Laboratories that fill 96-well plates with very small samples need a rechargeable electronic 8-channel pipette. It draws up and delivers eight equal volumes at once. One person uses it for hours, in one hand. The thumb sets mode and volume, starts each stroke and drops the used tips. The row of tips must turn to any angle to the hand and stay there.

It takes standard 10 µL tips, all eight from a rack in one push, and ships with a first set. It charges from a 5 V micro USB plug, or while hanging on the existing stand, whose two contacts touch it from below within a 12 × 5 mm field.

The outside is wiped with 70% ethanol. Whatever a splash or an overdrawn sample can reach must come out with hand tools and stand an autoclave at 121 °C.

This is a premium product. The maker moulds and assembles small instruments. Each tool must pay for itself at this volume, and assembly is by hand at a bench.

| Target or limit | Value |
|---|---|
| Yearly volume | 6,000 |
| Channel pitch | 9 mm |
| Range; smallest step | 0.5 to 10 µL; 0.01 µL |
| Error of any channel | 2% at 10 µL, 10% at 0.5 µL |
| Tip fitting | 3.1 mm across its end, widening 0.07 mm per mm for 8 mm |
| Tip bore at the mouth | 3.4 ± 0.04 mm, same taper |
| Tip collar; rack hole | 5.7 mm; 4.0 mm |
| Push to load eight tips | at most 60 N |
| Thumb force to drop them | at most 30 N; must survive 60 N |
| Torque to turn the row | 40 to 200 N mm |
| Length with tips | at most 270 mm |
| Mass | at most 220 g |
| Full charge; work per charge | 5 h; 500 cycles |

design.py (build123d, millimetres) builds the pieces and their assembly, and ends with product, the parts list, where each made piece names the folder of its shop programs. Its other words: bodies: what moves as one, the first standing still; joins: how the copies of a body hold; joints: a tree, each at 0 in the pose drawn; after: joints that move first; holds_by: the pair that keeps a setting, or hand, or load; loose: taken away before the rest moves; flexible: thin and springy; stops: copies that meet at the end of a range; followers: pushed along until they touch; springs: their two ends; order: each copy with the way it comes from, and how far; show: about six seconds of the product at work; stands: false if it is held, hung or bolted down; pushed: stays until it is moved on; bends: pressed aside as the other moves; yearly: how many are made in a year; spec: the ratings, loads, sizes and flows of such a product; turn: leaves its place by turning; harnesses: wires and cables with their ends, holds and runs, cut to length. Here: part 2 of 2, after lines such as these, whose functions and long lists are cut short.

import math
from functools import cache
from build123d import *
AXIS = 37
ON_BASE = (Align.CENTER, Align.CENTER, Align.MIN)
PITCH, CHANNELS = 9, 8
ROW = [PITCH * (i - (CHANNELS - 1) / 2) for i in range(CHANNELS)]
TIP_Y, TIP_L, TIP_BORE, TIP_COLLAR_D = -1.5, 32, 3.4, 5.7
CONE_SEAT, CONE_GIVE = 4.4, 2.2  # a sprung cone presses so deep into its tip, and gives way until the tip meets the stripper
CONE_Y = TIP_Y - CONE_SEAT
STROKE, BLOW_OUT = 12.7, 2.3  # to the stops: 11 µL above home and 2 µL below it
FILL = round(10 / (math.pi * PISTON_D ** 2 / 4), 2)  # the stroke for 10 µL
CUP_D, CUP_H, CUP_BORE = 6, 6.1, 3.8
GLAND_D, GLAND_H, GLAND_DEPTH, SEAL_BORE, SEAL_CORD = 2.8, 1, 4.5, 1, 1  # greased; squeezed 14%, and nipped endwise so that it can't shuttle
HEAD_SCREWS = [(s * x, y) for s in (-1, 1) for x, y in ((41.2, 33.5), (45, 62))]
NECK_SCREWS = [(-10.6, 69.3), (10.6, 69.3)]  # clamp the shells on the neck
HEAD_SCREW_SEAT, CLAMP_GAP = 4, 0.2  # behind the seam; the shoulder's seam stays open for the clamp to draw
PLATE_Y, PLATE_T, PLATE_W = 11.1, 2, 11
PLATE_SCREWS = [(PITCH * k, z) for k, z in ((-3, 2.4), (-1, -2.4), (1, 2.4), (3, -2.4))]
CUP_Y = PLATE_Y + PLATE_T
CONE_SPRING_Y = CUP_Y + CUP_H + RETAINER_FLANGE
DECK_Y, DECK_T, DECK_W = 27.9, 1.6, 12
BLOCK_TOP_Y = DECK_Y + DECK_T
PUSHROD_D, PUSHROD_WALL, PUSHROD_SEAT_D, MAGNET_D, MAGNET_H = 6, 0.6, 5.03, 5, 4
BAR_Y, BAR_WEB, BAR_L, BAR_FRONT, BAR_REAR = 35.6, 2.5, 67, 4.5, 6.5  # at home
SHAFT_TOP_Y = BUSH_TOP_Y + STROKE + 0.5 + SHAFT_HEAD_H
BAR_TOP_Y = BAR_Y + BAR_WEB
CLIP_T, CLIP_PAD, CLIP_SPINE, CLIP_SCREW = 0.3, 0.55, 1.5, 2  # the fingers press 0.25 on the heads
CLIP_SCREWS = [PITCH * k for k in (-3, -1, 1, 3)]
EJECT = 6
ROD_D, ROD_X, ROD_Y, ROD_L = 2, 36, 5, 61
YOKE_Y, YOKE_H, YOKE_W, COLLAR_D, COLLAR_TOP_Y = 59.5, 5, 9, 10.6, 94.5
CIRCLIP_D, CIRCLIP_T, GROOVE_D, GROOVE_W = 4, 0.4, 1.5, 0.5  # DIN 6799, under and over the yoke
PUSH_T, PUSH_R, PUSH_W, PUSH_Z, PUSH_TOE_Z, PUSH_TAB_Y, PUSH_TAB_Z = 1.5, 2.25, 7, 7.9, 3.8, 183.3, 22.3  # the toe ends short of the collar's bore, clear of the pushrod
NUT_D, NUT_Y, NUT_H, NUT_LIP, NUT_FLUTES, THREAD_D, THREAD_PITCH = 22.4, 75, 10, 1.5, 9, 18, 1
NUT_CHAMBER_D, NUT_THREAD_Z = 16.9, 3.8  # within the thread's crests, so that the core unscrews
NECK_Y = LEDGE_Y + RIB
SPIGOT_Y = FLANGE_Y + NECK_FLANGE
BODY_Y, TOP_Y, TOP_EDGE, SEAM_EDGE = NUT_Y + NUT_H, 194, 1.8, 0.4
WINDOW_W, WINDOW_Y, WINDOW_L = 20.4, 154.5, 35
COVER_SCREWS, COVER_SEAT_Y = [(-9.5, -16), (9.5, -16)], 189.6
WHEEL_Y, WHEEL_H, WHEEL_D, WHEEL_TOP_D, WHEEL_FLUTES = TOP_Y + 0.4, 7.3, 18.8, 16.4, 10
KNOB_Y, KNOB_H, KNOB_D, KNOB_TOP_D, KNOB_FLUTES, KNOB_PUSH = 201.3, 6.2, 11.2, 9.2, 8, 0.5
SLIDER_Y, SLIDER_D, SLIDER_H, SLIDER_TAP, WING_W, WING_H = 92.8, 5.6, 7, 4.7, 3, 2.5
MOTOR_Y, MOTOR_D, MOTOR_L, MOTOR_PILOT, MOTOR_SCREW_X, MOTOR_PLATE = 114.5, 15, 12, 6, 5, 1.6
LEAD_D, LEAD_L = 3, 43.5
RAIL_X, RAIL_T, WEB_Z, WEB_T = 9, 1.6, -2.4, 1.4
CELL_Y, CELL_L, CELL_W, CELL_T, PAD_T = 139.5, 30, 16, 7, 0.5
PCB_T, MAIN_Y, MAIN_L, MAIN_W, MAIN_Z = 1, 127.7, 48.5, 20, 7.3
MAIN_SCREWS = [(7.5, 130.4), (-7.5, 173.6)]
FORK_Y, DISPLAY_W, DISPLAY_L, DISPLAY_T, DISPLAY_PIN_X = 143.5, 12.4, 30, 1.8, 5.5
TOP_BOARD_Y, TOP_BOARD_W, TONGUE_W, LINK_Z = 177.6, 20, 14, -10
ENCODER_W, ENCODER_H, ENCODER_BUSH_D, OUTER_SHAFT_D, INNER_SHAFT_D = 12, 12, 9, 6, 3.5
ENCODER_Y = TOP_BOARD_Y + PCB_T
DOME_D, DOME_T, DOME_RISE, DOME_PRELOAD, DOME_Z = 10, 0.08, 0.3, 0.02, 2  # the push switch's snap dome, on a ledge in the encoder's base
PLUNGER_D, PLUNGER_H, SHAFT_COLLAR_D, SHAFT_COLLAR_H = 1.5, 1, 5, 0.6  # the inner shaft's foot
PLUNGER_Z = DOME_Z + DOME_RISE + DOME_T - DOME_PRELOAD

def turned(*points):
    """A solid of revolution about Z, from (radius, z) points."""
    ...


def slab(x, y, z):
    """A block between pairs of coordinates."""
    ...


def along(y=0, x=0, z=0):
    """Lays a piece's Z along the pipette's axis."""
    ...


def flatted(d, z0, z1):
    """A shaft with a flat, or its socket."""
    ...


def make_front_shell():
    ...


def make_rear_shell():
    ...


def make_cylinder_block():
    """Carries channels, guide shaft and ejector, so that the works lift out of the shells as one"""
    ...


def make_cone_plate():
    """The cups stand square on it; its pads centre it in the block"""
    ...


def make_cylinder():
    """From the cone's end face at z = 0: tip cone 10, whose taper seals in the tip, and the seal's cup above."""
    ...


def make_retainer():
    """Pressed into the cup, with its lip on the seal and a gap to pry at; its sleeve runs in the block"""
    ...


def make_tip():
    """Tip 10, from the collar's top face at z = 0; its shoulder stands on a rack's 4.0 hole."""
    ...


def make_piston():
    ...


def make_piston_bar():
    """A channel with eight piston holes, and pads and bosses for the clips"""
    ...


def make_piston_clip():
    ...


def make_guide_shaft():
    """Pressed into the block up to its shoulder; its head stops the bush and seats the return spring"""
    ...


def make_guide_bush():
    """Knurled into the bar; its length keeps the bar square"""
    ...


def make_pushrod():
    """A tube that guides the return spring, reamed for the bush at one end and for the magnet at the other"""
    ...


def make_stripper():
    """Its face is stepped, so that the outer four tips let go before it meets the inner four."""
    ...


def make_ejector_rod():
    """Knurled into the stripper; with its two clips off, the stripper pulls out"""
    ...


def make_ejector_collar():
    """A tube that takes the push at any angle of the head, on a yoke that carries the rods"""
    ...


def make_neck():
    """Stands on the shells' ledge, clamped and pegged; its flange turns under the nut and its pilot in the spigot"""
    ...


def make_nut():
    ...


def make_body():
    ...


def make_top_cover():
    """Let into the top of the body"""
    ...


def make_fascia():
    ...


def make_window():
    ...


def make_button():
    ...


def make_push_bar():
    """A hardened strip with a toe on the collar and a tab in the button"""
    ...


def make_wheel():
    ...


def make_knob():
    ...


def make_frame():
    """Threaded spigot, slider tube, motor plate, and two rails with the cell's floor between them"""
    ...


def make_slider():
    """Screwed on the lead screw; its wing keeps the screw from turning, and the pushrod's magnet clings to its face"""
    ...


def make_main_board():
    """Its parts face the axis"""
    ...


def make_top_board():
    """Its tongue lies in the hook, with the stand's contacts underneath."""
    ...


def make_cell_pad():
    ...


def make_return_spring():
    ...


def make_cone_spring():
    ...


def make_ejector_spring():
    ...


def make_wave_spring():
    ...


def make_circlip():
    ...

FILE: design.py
def make_magnet():
    with BuildPart() as part:
        Cylinder(MAGNET_D / 2, MAGNET_H, align=ON_BASE)
        chamfer(part.edges().filter_by(GeomType.CIRCLE), 0.15)
    return part.part


def make_o_ring(bore, cord):
    with BuildPart() as part:
        Torus((bore + cord) / 2, cord / 2)
    return part.part


def make_screw(d, length, head_d, head_h, point):
    with BuildPart() as part:
        add(turned((0, -length), (max(d / 2 - point / 2, 0.15), -length), (d / 2, point - length), (d / 2, 0), (head_d / 2, 0), (head_d / 2, head_h * 0.55), (head_d / 3, head_h), (0, head_h)))
        with Locations((0, 0, head_h)):
            Box(head_d / 2, d / 5, head_h, mode=Mode.SUBTRACT)
            Box(d / 5, head_d / 2, head_h, mode=Mode.SUBTRACT)
    return part.part


def make_cap_screw(d, length, head_d, key):
    with BuildPart() as part:
        add(turned((0, -length), (d / 2 - 0.2, -length), (d / 2, 0.2 - length), (d / 2, 0), (head_d / 2, 0), (head_d / 2, 0.9 * d), (head_d / 2 - 0.1, d), (0, d)))
        with BuildSketch(Plane.XY.offset(d)):
            RegularPolygon(key / 2, 6, major_radius=False)
        extrude(amount=-0.55 * d, mode=Mode.SUBTRACT)
    return part.part


def make_motor():
    bore = LEAD_D / 2 + 0.05
    with BuildPart() as part:
        add(turned((bore, -1.3), (MOTOR_PILOT / 2, -1.3), (MOTOR_PILOT / 2, 0), (MOTOR_D / 2, 0), (MOTOR_D / 2, MOTOR_L), (bore, MOTOR_L)))
        with Locations((-MOTOR_SCREW_X, 0), (MOTOR_SCREW_X, 0)):
            Cylinder(0.8, 3.2, align=ON_BASE, mode=Mode.SUBTRACT)
    return part.part


def make_lead_screw():
    return turned((0, -4), (1, -4), (1, 0), (LEAD_D / 2, 0), (LEAD_D / 2, LEAD_L), (0, LEAD_L))


def make_cell():
    with BuildPart() as part:
        Box(CELL_W, CELL_L, CELL_T, align=ON_BASE)
        fillet(part.edges().filter_by(Axis.Y), 2)
    return part.part


def make_fork():
    with BuildPart() as part:
        Box(13, 4.5, 8.4, align=ON_BASE)
        add(slab((-2.5, 2.5), (-3, 3), (2.5, 9)), mode=Mode.SUBTRACT)
    return part.part


def make_display():
    """On a pin header along one side, so that the push bar runs under it."""
    lift = PUSH_Z + PUSH_T + 0.4 - MAIN_Z
    with BuildPart() as part:
        add(slab((-DISPLAY_W / 2, DISPLAY_W / 2), (-DISPLAY_L / 2, DISPLAY_L / 2), (lift, lift + DISPLAY_T)))
        add(slab((DISPLAY_PIN_X - 0.7, DISPLAY_PIN_X + 0.7), (-5, 5), (0, lift)))
    return part.part


def make_encoder():
    """In its base the dome's rim lies on one contact, the ledge, and its crown snaps down onto the other"""
    contact, roof = PLUNGER_Z - KNOB_PUSH - DOME_T, PLUNGER_Z + PLUNGER_H + SHAFT_COLLAR_H
    ledge, wall = DOME_D / 2 - 0.2, DOME_D / 2 + 0.05
    with BuildPart() as part:
        Box(ENCODER_W, ENCODER_W, ENCODER_H, align=ON_BASE)
        Cylinder(ENCODER_BUSH_D / 2, TOP_Y + 2.5 - ENCODER_Y, align=ON_BASE)
        add(turned((0, contact), (ledge, contact), (ledge, DOME_Z), (wall, DOME_Z), (wall, roof), (0, roof)), mode=Mode.SUBTRACT)
        with Locations((0, 0, roof)):
            Cylinder(INNER_SHAFT_D / 2 + 0.03, 20, align=ON_BASE, mode=Mode.SUBTRACT)
        with Locations((0, 0, ENCODER_H)):
            Cylinder(OUTER_SHAFT_D / 2 + 0.03, 20, align=ON_BASE, mode=Mode.SUBTRACT)
    return part.part


def make_outer_shaft():
    seat, top = WHEEL_Y + 2.6 - ENCODER_Y, KNOB_Y - KNOB_PUSH - 0.6 - ENCODER_Y
    with BuildPart() as part:
        add([turned((0, ENCODER_H), (OUTER_SHAFT_D / 2, ENCODER_H), (OUTER_SHAFT_D / 2, seat), (0, seat)), flatted(OUTER_SHAFT_D, seat, top)])
        Cylinder(INNER_SHAFT_D / 2 + 0.03, top, align=ON_BASE, mode=Mode.SUBTRACT)
    return part.part


def make_inner_shaft():
    """Its plunger stands on the dome, which lifts its collar against the roof of the switch's chamber"""
    seat, collar = KNOB_Y - ENCODER_Y, PLUNGER_Z + PLUNGER_H
    with BuildPart() as part:
        for d, z, height in ((PLUNGER_D, PLUNGER_Z, PLUNGER_H), (SHAFT_COLLAR_D, collar, SHAFT_COLLAR_H), (INNER_SHAFT_D, collar, seat - collar)):
            with Locations((0, 0, z)):
                Cylinder(d / 2, height, align=ON_BASE)
        add(flatted(INNER_SHAFT_D, seat, seat + KNOB_H - 1.5))
    return part.part


def make_dome():
    """A spherical cap of spring strip, which snaps through and springs the knob back"""
    with BuildPart() as part:
        with BuildSketch(Plane.XZ):
            with BuildLine():
                under, top = [TangentArc((0, z + DOME_RISE), (DOME_D / 2, z), tangent=(1, 0)) for z in (0, DOME_T)]
                Line(under @ 0, top @ 0)
                Line(under @ 1, top @ 1)
            make_face()
        revolve(axis=Axis.Z)
    return part.part


def make_panel_nut():
    with BuildPart() as part:
        with BuildSketch():
            RegularPolygon(5.5, 6, major_radius=False)
            Circle(ENCODER_BUSH_D / 2, mode=Mode.SUBTRACT)
        extrude(amount=2)
    return part.part


def on_axis(y=0, x=0, z=0):
    return along(y, x, AXIS + z)


def at(y, x=0, z=0):
    return [x, y, AXIS + z]


if __name__ == "__main__":
    flat, over = Pos(0, 0, AXIS), Rot(0, 180, 0)
    cylinder, retainer, piston, tip, clip = make_cylinder(), make_retainer(), make_piston(), make_tip(), make_piston_clip()
    rod, spring, cone_spring, circlip, seal = make_ejector_rod(), make_ejector_spring(), make_cone_spring(), make_circlip(), make_o_ring(SEAL_BORE, SEAL_CORD)
    shell_screw, small_screw, motor_screw = make_screw(2.2, 9.5, 4.2, 1.83, 1.76), make_screw(1.7, 5, 3.2, 1.41, 1.36), make_cap_screw(1.6, 4, 3, 1.5)
    assembly = Compound(children=[
        flat * make_body(),  # Body-1
        flat * make_top_cover(),  # Top cover-1
        flat * make_fascia(),  # Fascia-1
        flat * make_window(),  # Window-1
        flat * make_button(),  # Ejector button-1
        flat * make_push_bar(),  # Push bar-1
        on_axis(WHEEL_Y) * make_wheel(),  # Function wheel-1
        on_axis(KNOB_Y) * make_knob(),  # Parameter knob-1
        flat * make_frame(),  # Frame-1
        on_axis(MOTOR_Y) * make_motor(),  # Motor-1
        on_axis(SLIDER_Y + SLIDER_H) * make_lead_screw(),  # Lead screw-1
        on_axis(SLIDER_Y) * make_slider(),  # Slider-1
        *[on_axis(MOTOR_Y - MOTOR_PLATE, x) * over * motor_screw for x in (-MOTOR_SCREW_X, MOTOR_SCREW_X)],  # Motor screw
        Pos(at(MAIN_Y, z=MAIN_Z)) * over * make_main_board(),  # Main board-1
        Pos(at(FORK_Y, z=MAIN_Z - PCB_T)) * over * make_fork(),  # Fork sensor-1
        Pos(at(WINDOW_Y, z=MAIN_Z)) * make_display(),  # Display-1
        *[Pos(at(y, x, MAIN_Z)) * small_screw for x, y in MAIN_SCREWS],  # Board screw
        Pos(at(CELL_Y + CELL_L / 2, z=WEB_Z - WEB_T)) * over * make_cell_pad(),  # Cell pad-1
        Pos(at(CELL_Y + CELL_L / 2, z=WEB_Z - WEB_T - PAD_T)) * over * make_cell(),  # Cell-1
        on_axis(TOP_BOARD_Y) * make_top_board(),  # Top board-1
        on_axis(ENCODER_Y) * make_encoder(),  # Encoder-1
        on_axis(ENCODER_Y) * make_outer_shaft(),  # Encoder outer shaft-1
        on_axis(ENCODER_Y) * make_inner_shaft(),  # Encoder inner shaft-1
        on_axis(ENCODER_Y + DOME_Z) * make_dome(),  # Snap dome-1
        on_axis(TOP_Y) * make_panel_nut(),  # Panel nut-1
        *[on_axis(COVER_SEAT_Y, x, z) * small_screw for x, z in COVER_SCREWS],  # Cover screw
        on_axis(NUT_Y) * make_nut(),  # Coupling nut-1
        on_axis(NUT_Y + NUT_LIP) * make_wave_spring(),  # Wave spring-1
        on_axis(NECK_Y) * make_neck(),  # Neck-1
        flat * make_front_shell(),  # Front shell-1
        flat * over * make_rear_shell(),  # Rear shell-1
        *[Pos(at(y, x, -HEAD_SCREW_SEAT)) * over * shell_screw for x, y in HEAD_SCREWS],  # Shell screw
        *[Pos(at(y, x, -HEAD_SCREW_SEAT)) * over * shell_screw for x, y in NECK_SCREWS],  # Neck screw
        on_axis(CUP_Y) * make_cylinder_block(),  # Cylinder block-1
        on_axis(PLATE_Y) * make_cone_plate(),  # Cone plate-1
        *[on_axis(PLATE_Y, x, z) * over * small_screw for x, z in PLATE_SCREWS],  # Plate screw
        *[on_axis(CONE_SPRING_Y, x) * cone_spring for x in ROW],  # Cone spring
        *[on_axis(CONE_Y, x) * cylinder for x in ROW],  # Cylinder
        *[on_axis(CUP_Y + CUP_H - GLAND_DEPTH + GLAND_H / 2, x) * seal for x in ROW],  # Piston seal
        *[on_axis(CUP_Y + CUP_H, x) * retainer for x in ROW],  # Seal retainer
        *[on_axis(BAR_TOP_Y, x) * piston for x in ROW],  # Piston
        on_axis(BAR_Y) * make_piston_bar(),  # Piston bar-1
        *[on_axis(BAR_TOP_Y + CLIP_PAD, x) * clip for x in (-2 * PITCH, 2 * PITCH)],  # Piston clip
        *[on_axis(BAR_TOP_Y + CLIP_PAD + CLIP_T, x, -CLIP_SCREW) * small_screw for x in CLIP_SCREWS],  # Clip screw
        on_axis(BAR_Y) * make_guide_bush(),  # Guide bush-1
        on_axis(PLATE_Y) * make_guide_shaft(),  # Guide shaft-1
        on_axis(BAR_TOP_Y) * make_pushrod(),  # Pushrod-1
        on_axis(SLIDER_Y - MAGNET_H) * make_magnet(),  # Magnet-1
        on_axis(SHAFT_TOP_Y) * make_return_spring(),  # Return spring-1
        on_axis(YOKE_Y) * make_ejector_collar(),  # Ejector collar-1
        *[on_axis(ROD_Y, x) * rod for x in (-ROD_X, ROD_X)],  # Ejector rod
        *[on_axis(BLOCK_TOP_Y, x) * spring for x in (-ROD_X, ROD_X)],  # Ejector spring
        *[on_axis(y, x) * Rot(0, 0, 90) * circlip for y in (YOKE_Y - CIRCLIP_T, YOKE_Y + YOKE_H) for x in (-ROD_X, ROD_X)],  # Rod clip
        on_axis() * make_stripper(),  # Stripper-1
        *[on_axis(TIP_Y, x) * tip for x in ROW],  # Tip
    ])


def copies(name, count=1):
    return [f"{name}-{i + 1}" for i in range(count)]


def made(folder, material, finish, **more):
    return {"folder": folder, "material": material, "finish": finish, **more}


def thread(male, d, pitch, z0, z1, x=0):
    return [{"male": male, "d": d, "pitch": pitch, "from": [x, 0, z0], "to": [x, 0, z1]}]


def wires(nets, end, colours, size, amps):
    """Pin for pin from an end to its plug; amps in those that carry power."""
    return [[net, f"{end}.{pin}", f"plug.{pin}", f"{size} {colour}", amps if net in POWER else 0.01] for pin, (net, colour) in enumerate(zip(nets, colours), 1)]


UP, DOWN, FRONT, REAR = [0, 1, 0], [0, -1, 0], [0, 0, 1], [0, 0, -1]
WHITE, BLACK = "#f6f4f0 plastic", "#1d1d1f plastic"
STEPPER = "linear stepper motor 15 mm, non-captive, 3.7 V 1.2 W, 15 N, 0.01 mm a half step"
ENCODER = "dual concentric rotary encoder 11 mm, 15 detents of 12 N mm, with push switch of 3.5 N"
DETENT = [[0, 0], [5, 12], [12, 3], [19, -6], [24, 0]]  # degrees, N mm
EACH = range(1, CHANNELS + 1)
LINK = ["VIN", "GND", "USB_DM", "USB_DP", "NRST", "KEY", "KNOB_A", "KNOB_B", "WHEEL_A", "WHEEL_B"]
COILS, CELL_LEADS = ["A1", "A2", "B1", "B2"], ["VBAT", "NTC", "GND"]
POWER = ["VIN", "VBAT", "GND", *COILS]

product = {
    "name": "Electronic 8-channel pipette, 0.5 to 10 µL",
    "yearly": 6000,
    "stands": False,
    "pieces": {
        "Body": made("body", "PC-ABS", WHITE),
        "Top cover": made("top_cover", "PC-ABS", WHITE),
        "Fascia": made("fascia", "ABS", "#29282a plastic"),
        "Window": made("window", "PC", "#18181c clear"),
        "Ejector button": made("button", "acetal (POM)", BLACK),
        "Push bar": made("push_bar", "stainless steel 420", "stainless steel"),
        "Function wheel": made("wheel", "ABS", BLACK),
        "Parameter knob": made("knob", "ABS", "#1560c0 plastic"),
        "Frame": made("frame", "PA6-GF30", BLACK, threads=[{"male": True, "d": THREAD_D, "pitch": THREAD_PITCH, "from": [0, SPIGOT_Y, 0], "to": [0, BODY_Y + 1, 0]}]),
        "Slider": made("slider", "sintered steel", "blackened steel"),
        "Main board": made("main_board", "FR4", "green"),
        "Top board": made("top_board", "FR4", "green"),
        "Cell pad": made("cell_pad", "foam", "black foam"),
        "Coupling nut": made("nut", "PC-ABS", WHITE, threads=thread(False, THREAD_D, THREAD_PITCH, NUT_H, NUT_THREAD_Z)),
        "Neck": made("neck", "acetal (POM)", WHITE),
        "Front shell": made("front_shell", "PC-ABS", WHITE),
        "Rear shell": made("rear_shell", "PC-ABS", WHITE),
        "Cylinder block": made("cylinder_block", "PBT-GF30", BLACK),
        "Cone plate": made("cone_plate", "PBT-GF30", BLACK),
        "Cone spring": made("cone_spring", "stainless steel 304", "stainless steel"),
        "Cylinder": made("cylinder", "PVDF", BLACK),
        "Seal retainer": made("retainer", "PVDF", BLACK),
        "Piston": made("piston", "stainless steel 316", "stainless steel"),
        "Piston bar": made("piston_bar", "PEI", "#c8902c plastic"),
        "Piston clip": made("piston_clip", "stainless spring steel 301", "stainless steel", flexible=True),
        "Guide bush": made("guide_bush", "brass C360", "brass"),
        "Guide shaft": made("guide_shaft", "stainless steel 304", "stainless steel"),
        "Pushrod": made("pushrod", "stainless steel 304", "stainless steel"),
        "Return spring": made("return_spring", "stainless steel 304", "stainless steel"),
        "Ejector collar": made("ejector_collar", "PA6-GF30", BLACK),
        "Ejector rod": made("ejector_rod", "stainless steel 304", "stainless steel"),
        "Ejector spring": made("ejector_spring", "stainless steel 304", "stainless steel"),
        "Stripper": made("stripper", "PP", WHITE),
        "Tip": made("tip", "PP medical", "clear"),  # used once; only the first set is counted
        "Motor": {"bought": STEPPER, "material": "steel", "finish": "zinc steel", "grams": 12,
                  "threads": thread(False, 1.6, 0.35, 0, 3.2, -MOTOR_SCREW_X) + thread(False, 1.6, 0.35, 0, 3.2, MOTOR_SCREW_X)},
        "Lead screw": {"bought": STEPPER, "material": "stainless steel 303", "finish": "stainless steel", "grams": 2.5, "threads": thread(True, 2, 0.4, 0, -4)},
        "Encoder": {"bought": ENCODER, "material": "zinc", "finish": "zinc steel", "grams": 4, "threads": thread(True, ENCODER_BUSH_D, 0.75, ENCODER_H, TOP_Y + 2.5 - ENCODER_Y)},
        "Encoder outer shaft": {"bought": ENCODER, "material": "brass", "finish": "brass", "grams": 1},
        "Encoder inner shaft": {"bought": ENCODER, "material": "aluminium", "finish": "aluminium", "grams": 0.5},
        "Snap dome": {"bought": ENCODER, "material": "stainless spring steel 301", "finish": "stainless steel", "grams": 0.05, "flexible": True},  # comes inside the encoder
        "Panel nut": {"bought": "panel nut M9x0.75, 11 across flats", "material": "brass", "finish": "nickel", "grams": 0.7, "threads": thread(False, ENCODER_BUSH_D, 0.75, 0, 2)},
        "Fork sensor": {"bought": "slotted optical switch, 5 mm gap", "material": "PC", "finish": BLACK, "grams": 0.6},
        "Display": {"bought": "segment LCD module, white on black, I2C, 3 V, LED backlight 0.03 W", "finish": "#0c0c0e plastic", "grams": 2.5},
        "Cell": {"bought": "lithium polymer cell 701630, 3.7 V 320 mAh, with protection circuit, thermistor and leads", "finish": "aluminium", "grams": 7},
        "Piston seal": {"bought": "ORING 1x1", "material": "rubber EPDM 60 Shore A"},
        "Wave spring": {"bought": "wave spring 14.2 x 16.6, three turns of 0.3 with flat ends, 3.7 free, 45 N at 2", "material": "stainless spring steel 301", "finish": "stainless steel", "grams": 0.7},
        "Magnet": {"bought": "MAGNET 5x4", "finish": "nickel"},  # neodymium N42; it pulls 6 N on the slider
        "Rod clip": {"bought": "DIN6799 1.5", "finish": "stainless steel"},
        "Shell screw": {"bought": "TAPPING 2.2x9.5", "finish": "stainless steel"},
        "Neck screw": {"bought": "TAPPING 2.2x9.5", "finish": "stainless steel"},
        "Plate screw": {"bought": "TAPPING 1.7x5", "finish": "stainless steel"},
        "Cover screw": {"bought": "TAPPING 1.7x5", "finish": "stainless steel"},
        "Board screw": {"bought": "TAPPING 1.7x5", "finish": "stainless steel"},
        "Clip screw": {"bought": "TAPPING 1.7x5", "finish": "stainless steel"},
        "Motor screw": {"bought": "ISO4762 M1.6x4", "finish": "stainless steel"},
    },
    "bodies": {
        "handle": ["Body-1"],
        "head": ["Neck-1", "Front shell-1", "Rear shell-1", *copies("Shell screw", 4), *copies("Neck screw", 2), "Cylinder block-1", "Cone plate-1", *copies("Plate screw", 4),
                 "Guide shaft-1", "Return spring-1", *copies("Cone spring", 8), *copies("Ejector spring", 2)],
        "screw": ["Lead screw-1", "Slider-1"],
        "pistons": ["Piston bar-1", "Guide bush-1", "Pushrod-1", "Magnet-1", *copies("Piston", 8), *copies("Piston clip", 2), *copies("Clip screw", 4)],
        "button": ["Push bar-1", "Ejector button-1"],
        "stripper": ["Ejector collar-1", "Stripper-1", *copies("Ejector rod", 2), *copies("Rod clip", 4)],
        "wheel": ["Encoder outer shaft-1", "Function wheel-1"],
        "knob": ["Encoder inner shaft-1", "Parameter knob-1"],
        **{f"cone {i}": [f"Cylinder-{i}", f"Piston seal-{i}", f"Seal retainer-{i}"] for i in EACH},
        **{f"tip {i}": [f"Tip-{i}"] for i in EACH},
    },
    "joins": [
        ["Window-1", "Fascia-1", "glue"], ["Cell pad-1", "Frame-1", "glue"], ["Cell-1", "Cell pad-1", "glue"],  # the pad is adhesive on both faces
        ["Slider-1", "Lead screw-1", "glue"], *[[screw, "Motor-1", "glue"] for screw in copies("Motor screw", 2)],  # thread locker
        ["Display-1", "Main board-1", "solder"], ["Fork sensor-1", "Main board-1", "solder"], ["Encoder-1", "Top board-1", "solder"],
        ["Ejector button-1", "Push bar-1", "press"],  # its bead also snaps into the tab's hole
        ["Function wheel-1", "Encoder outer shaft-1", "press"], ["Parameter knob-1", "Encoder inner shaft-1", "press"],
        ["Guide bush-1", "Piston bar-1", "press"], ["Guide shaft-1", "Cylinder block-1", "press"],
        ["Pushrod-1", "Guide bush-1", "glue"], ["Magnet-1", "Pushrod-1", "glue"],  # retaining compound, which leaves the bush's bore true
        *[[rod, "Stripper-1", "press"] for rod in copies("Ejector rod", 2)],
        *[[f"Seal retainer-{i}", f"Cylinder-{i}", "press"] for i in EACH],
    ],
    "joints": [
        {"name": "swivel", "type": "hinge", "on": "handle", "moves": "head", "at": at(SPIGOT_Y), "axis": UP, "holds_by": ["Wave spring-1", "Neck-1"]},
        {"name": "stroke", "type": "slide", "on": "handle", "moves": "screw", "at": at(MOTOR_Y), "axis": UP, "range": [-BLOW_OUT, STROKE], "holds_by": ["Lead screw-1", "Motor-1"]},
        {"name": "pistons", "type": "slide", "on": "head", "moves": "pistons", "at": at(BAR_Y), "axis": UP, "range": [-BLOW_OUT, STROKE]},
        {"name": "eject", "type": "slide", "on": "handle", "moves": "button", "at": at(WINDOW_Y, z=PUSH_Z), "axis": DOWN, "range": [0, EJECT]},
        {"name": "stripper", "type": "slide", "on": "head", "moves": "stripper", "at": at(NECK_Y), "axis": DOWN, "range": [0, EJECT]},
        {"name": "wheel", "type": "hinge", "on": "handle", "moves": "wheel", "at": at(TOP_Y), "axis": UP, "holds_by": ["Encoder outer shaft-1", "Encoder-1"]},
        {"name": "knob", "type": "turn-slide", "on": "handle", "moves": "knob", "at": at(TOP_Y), "axis": DOWN, "range": {"slide": [0, KNOB_PUSH], "turn": [-180, 180]}, "holds_by": ["Encoder inner shaft-1", "Encoder-1"]},  # the dome springs it back; it turns without end
        *[{"name": f"cone {i}", "type": "slide", "on": "head", "moves": f"cone {i}", "at": at(CUP_Y, x), "axis": UP, "range": [0, CONE_GIVE]} for i, x in zip(EACH, ROW)],
        *[{"name": f"tip {i}", "type": "slide", "on": f"cone {i}", "moves": f"tip {i}", "at": at(TIP_Y, x), "axis": DOWN, "range": [0, 40], "loose": True, "holds_by": [f"Tip-{i}", f"Cylinder-{i}"]} for i, x in zip(EACH, ROW)],
    ],
    "stops": [
        {"joint": "stroke", "at": -BLOW_OUT, "between": ["Slider-1", "Frame-1"]}, {"joint": "stroke", "at": STROKE, "between": ["Slider-1", "Frame-1"]},
        {"joint": "eject", "at": 0, "between": ["Push bar-1", "Fascia-1"]}, {"joint": "eject", "at": EJECT, "between": ["Push bar-1", "Fascia-1"]},
        *[{"joint": f"cone {i}", "at": 0, "between": [f"Cylinder-{i}", "Cone plate-1"]} for i in EACH],
        *[{"joint": f"cone {i}", "at": CONE_GIVE, "between": [f"Seal retainer-{i}", "Cylinder block-1"]} for i in EACH],
    ],
    "followers": [
        {"joint": "pistons", "between": ["Magnet-1", "Slider-1"], "toward": 1},  # the spring takes up the backlash; the magnet lets the motor pull
        {"joint": "stripper", "between": ["Ejector collar-1", "Push bar-1"], "toward": -1},
        *[{"joint": f"tip {i}", "between": [f"Tip-{i}", "Stripper-1"], "pushed": True} for i in EACH],
    ],
    "bends": [["Snap dome-1", "Encoder inner shaft-1"]],
    "springs": [
        {"copy": "Return spring-1", "from": ["head", at(SHAFT_TOP_Y)], "to": ["pistons", at(SLIDER_Y - MAGNET_H)]},
        *[{"copy": name, "from": ["head", at(BLOCK_TOP_Y, x)], "to": ["stripper", at(YOKE_Y - CIRCLIP_T, x)]} for name, x in zip(copies("Ejector spring", 2), (-ROD_X, ROD_X))],
        *[{"copy": f"Cone spring-{i}", "from": ["head", at(DECK_Y, x)], "to": [f"cone {i}", at(CONE_SPRING_Y, x)]} for i, x in zip(EACH, ROW)],
    ],

    "harnesses": [
        {"name": "Motor leads", "after": "Cell-1",
         "ends": {"motor": {"on": "Motor-1", "by": "lead", "at": at(MOTOR_Y + MOTOR_L, -2.5, -5), "out": UP, "row": [1, 0, 0], "pitch": 0.8}, "plug": {"board": "Main board-1", "ref": "J1"}},
         "runs": [["motor", 22, at(133, -4.5, -7.5), "plug"]], "wires": wires(COILS, "motor", ["red", "blue", "yellow", "white"], "AWG32", 0.2)},
        {"name": "Cell leads", "after": "Cell-1",
         "ends": {"cell": {"on": "Cell-1", "by": "lead", "at": at(CELL_Y, 2.5, -9), "out": DOWN, "row": [1, 0, 0], "pitch": 1}, "plug": {"board": "Main board-1", "ref": "J2"}},
         "runs": [["cell", 22, at(133, 4.5, -7), "plug"]], "wires": wires(CELL_LEADS, "cell", ["red", "white", "black"], "AWG30", 0.5)},
        {"name": "Link", "after": "Cell-1",
         "ends": {"pads": {"board": "Top board-1", "ref": "J2", "out": DOWN}, "plug": {"board": "Main board-1", "ref": "J3"}},
         "runs": [["pads", 18, "plug"]], "wires": wires(LINK, "pads", ["red", "black", "white", "green", "grey", "orange", "yellow", "brown", "blue", "violet"], "AWG30", 0.5)},
    ],
    "spec": {
        "size": [100.4, 241, 62.8], "grams": 180, "volts": 5,
        "mates": [["Cylinder-1", "tip cone 10"], ["Cylinder-1", "pitch 9"], ["Tip-1", "tip 10"]],
        "wetted": [*copies("Tip", 8), *copies("Cylinder", 8), *copies("Piston seal", 8), *copies("Seal retainer", 8), *copies("Piston", 8), "Stripper-1"],
        "meets": ["water", "ethanol", "autoclave"], "range_c": [4, 121],  # all that a splash or an overdrawn sample reaches comes out and is autoclaved; the rest is wiped
        "work": [{"drive": "stroke", "by": "motor", "out": "pistons", "travel": STROKE + BLOW_OUT, "newtons": 2.2, "rated": 15},  # the seals' friction; with the spring the motor pushes 8 N
                 {"drive": "eject", "by": "finger", "out": "stripper", "travel": EJECT, "newtons": 20}],
        "loads": [{"on": "Cylinder-1", "newtons": 20, "way": UP}, {"joint": "eject", "newtons": 60}, {"joint": "stroke", "newtons": 15}],
        "acts": [
            {"act": "lift", "mate": "bench", "grip": "Body-1", "at": at(140, 13.3), "by": ["weight"], "curve": [[0, 1.8], [50, 1.8]], "source": "worked"},
            {"act": "swivel the head", "joint": "swivel", "from": 0, "to": 90, "grip": "Front shell-1", "at": at(50, 40, 9.5), "hold": "Body-1",
             "by": ["greased wave spring of 45 N", ["Wave spring-1", "Neck-1"], ["Neck-1", "Frame-1"]], "curve": [[0, 0], [1, 3.1], [4, 2.6], [90, 2.6]], "source": "worked"},
            {"act": "knob detent", "joint": "wheel", "from": 0, "to": 24, "grip": "Function wheel-1", "at": at(WHEEL_Y + WHEEL_H / 2, 8.8), "hold": "Body-1",
             "by": ["detent of the bought encoder"], "curve": DETENT, "source": "usual value"},
            {"act": "volume dial", "joint": "knob.turn", "from": 0, "to": 24, "grip": "Parameter knob-1", "at": at(KNOB_Y + KNOB_H / 2, 5.1), "hold": "Body-1",
             "by": ["detent of the bought encoder"], "curve": DETENT, "source": "usual value"},
            {"act": "tip on", "joint": "tip 1", "from": 8, "to": 0, "grip": "Tip-1", "at": at(TIP_Y - 2, ROW[0] - 2.5), "hold": "Body-1",
             "by": [["Tip-1", "Cylinder-1"]], "curve": [[8, 0], [0.1, 0], [0, 5.6]], "source": "worked"},
            {"act": "press a cone back", "joint": "cone 1", "from": 0, "to": -TIP_Y, "grip": "Tip-1", "at": at(TIP_Y - 2, ROW[0] - 2.5), "hold": "Body-1",
             "by": ["Cone spring-1", ["Piston seal-1", "Piston-1"]], "curve": [[0, 3.5], [-TIP_Y, 5.7]], "source": "worked"},
            {"act": "key press", "joint": "knob.slide", "from": 0, "to": KNOB_PUSH, "grip": "Parameter knob-1", "at": at(KNOB_Y + KNOB_H), "hold": "Body-1",
             "by": ["Snap dome-1", "push switch of the bought encoder"], "curve": [[0, 0.8], [0.08, 3], [0.15, 3.5], [0.3, 2.4], [0.42, 1], [KNOB_PUSH, 2]], "source": "worked"},
            {"act": "tip eject", "joint": "eject", "from": 0, "to": EJECT, "grip": "Ejector button-1", "at": at(187.2, z=20), "hold": "Body-1",
             "by": [*copies("Ejector spring", 2), *[[f"Tip-{i}", f"Cylinder-{i}"] for i in EACH]], "curve": [[0, 6], [1.5, 7.4], [1.55, 23.4], [1.6, 7.5], [3, 8.8], [3.05, 24.8], [3.1, 8.9], [EJECT, 11.5]], "source": "worked"},
        ],
    },
    "order": [
        {"group": "drive", "steps": [
            {"put": ["Frame-1"]},
            {"group": "motor", "steps": [{"put": ["Motor-1", "Lead screw-1"]}, {"put": ["Slider-1"], "from": DOWN, "travel": 8}]},
            {"put": ["@motor"], "from": FRONT, "travel": 30},
            {"put": copies("Motor screw", 2), "from": DOWN, "travel": 45},
            {"group": "board", "steps": [{"put": ["Main board-1"]}, {"put": ["Fork sensor-1"], "from": REAR, "travel": 10}, {"put": ["Display-1"], "from": FRONT, "travel": 10},
                                         {"put": ["Push bar-1"], "from": [-1, 0, 0], "travel": 20}]},
            {"put": ["@board"], "from": FRONT, "travel": 25},
            {"put": copies("Board screw", 2), "from": FRONT, "travel": 15},
            {"group": "keys", "steps": [{"put": ["Top board-1"]}, {"put": ["Encoder-1", "Encoder outer shaft-1", "Encoder inner shaft-1", "Snap dome-1"], "from": UP, "travel": 10}]},
            {"put": ["@keys"], "from": REAR, "travel": 25},
            {"put": ["Cell pad-1"], "from": REAR, "travel": 10},
            {"put": ["Cell-1"], "from": REAR, "travel": 15}]},
        {"put": ["Body-1"]},
        {"put": ["@drive"], "from": UP, "travel": 125},
        {"group": "face", "steps": [{"put": ["Fascia-1"]}, {"put": ["Window-1"], "from": FRONT, "travel": 10}]},
        {"put": ["@face"], "path": [[0, 3.3, 0], [0, 0, 25]]},
        {"put": ["Top cover-1"], "from": UP, "travel": 40},
        {"put": ["Panel nut-1", *copies("Cover screw", 2)], "from": UP, "travel": 20},
        {"put": ["Ejector button-1"], "from": FRONT, "travel": 15},
        {"put": ["Function wheel-1"], "from": UP, "travel": 15},
        {"put": ["Parameter knob-1"], "from": UP, "travel": 10},
        {"group": "works", "steps": [
            {"put": ["Cylinder block-1"]},
            {"group": "guide", "steps": [{"put": ["Piston bar-1"]}, {"put": ["Guide bush-1"], "from": DOWN, "travel": 20}, {"put": ["Guide shaft-1"], "from": UP, "travel": 45}]},
            {"put": ["@guide"], "from": UP, "travel": 25},
            {"group": "plunger", "steps": [{"put": ["Pushrod-1"]}, {"put": ["Magnet-1"], "from": UP, "travel": 8}, {"put": ["Return spring-1"], "from": DOWN, "travel": 55}]},
            {"put": ["@plunger"], "from": UP, "travel": 30},
            {"put": copies("Cone spring", 8), "from": DOWN, "travel": 20},
            *[step for i in EACH for step in (
                {"group": f"channel {i}", "steps": [{"put": [f"Cylinder-{i}"]}, {"put": [f"Piston seal-{i}"], "from": UP, "travel": 8}, {"put": [f"Seal retainer-{i}"], "from": UP, "travel": 8}]},
                {"put": [f"@channel {i}"], "from": DOWN, "travel": 20})],
            {"put": ["Cone plate-1"], "from": DOWN, "travel": 30},
            {"put": copies("Plate screw", 4), "from": DOWN, "travel": 30},
            {"put": copies("Piston", 8), "from": UP, "travel": 95},
            {"put": copies("Piston clip", 2), "from": UP, "travel": 60},
            {"put": copies("Clip screw", 4), "from": UP, "travel": 12},
            {"group": "ejector", "steps": [{"put": ["Stripper-1"]}, {"put": copies("Ejector rod", 2), "from": UP, "travel": 10}]},
            {"put": ["@ejector"], "from": DOWN, "travel": 80},
            {"put": copies("Ejector spring", 2), "from": UP, "travel": 40},
            {"put": ["Rod clip-1", "Rod clip-2"], "from": FRONT, "travel": 10},
            {"put": ["Ejector collar-1"], "from": UP, "travel": 36},
            {"put": ["Rod clip-3", "Rod clip-4"], "from": FRONT, "travel": 10},
            {"group": "coupling", "steps": [{"put": ["Neck-1"]}, {"put": ["Wave spring-1"], "from": DOWN, "travel": 15}, {"put": ["Coupling nut-1"], "from": DOWN, "travel": 22}]},
            {"put": ["@coupling"], "from": UP, "travel": 32},
            {"put": ["Rear shell-1"], "from": REAR, "travel": 20},
            {"put": ["Front shell-1"], "from": FRONT, "travel": 20},
            {"put": copies("Shell screw", 4) + copies("Neck screw", 2), "from": REAR, "travel": 20}]},
        {"put": ["@works"], "from": DOWN, "travel": 20},  # only the nut turns as it is screwed on
        {"put": copies("Tip", 8), "from": DOWN, "travel": 12},
    ],
    "show": [
        {"light": True, "move": {"wheel": 72}, "seconds": 0.4}, {"move": {"knob.turn": 120}, "seconds": 0.4},
        {"move": {"knob.slide": KNOB_PUSH}, "seconds": 0.2}, {"move": {"knob.slide": 0, "stroke": FILL}, "seconds": 1.5},
        {"move": {"swivel": 25}, "seconds": 0.5},
        {"move": {"knob.slide": KNOB_PUSH}, "seconds": 0.2}, {"move": {"knob.slide": 0, "stroke": -BLOW_OUT}, "seconds": 1.8},
        {"move": {"swivel": 0, "stroke": 0}, "seconds": 0.5}, {"move": {"eject": EJECT, **{f"tip {i}": 20 for i in EACH}}, "seconds": 0.7}, {"move": {"eject": 0}, "seconds": 0.3},
    ],
}
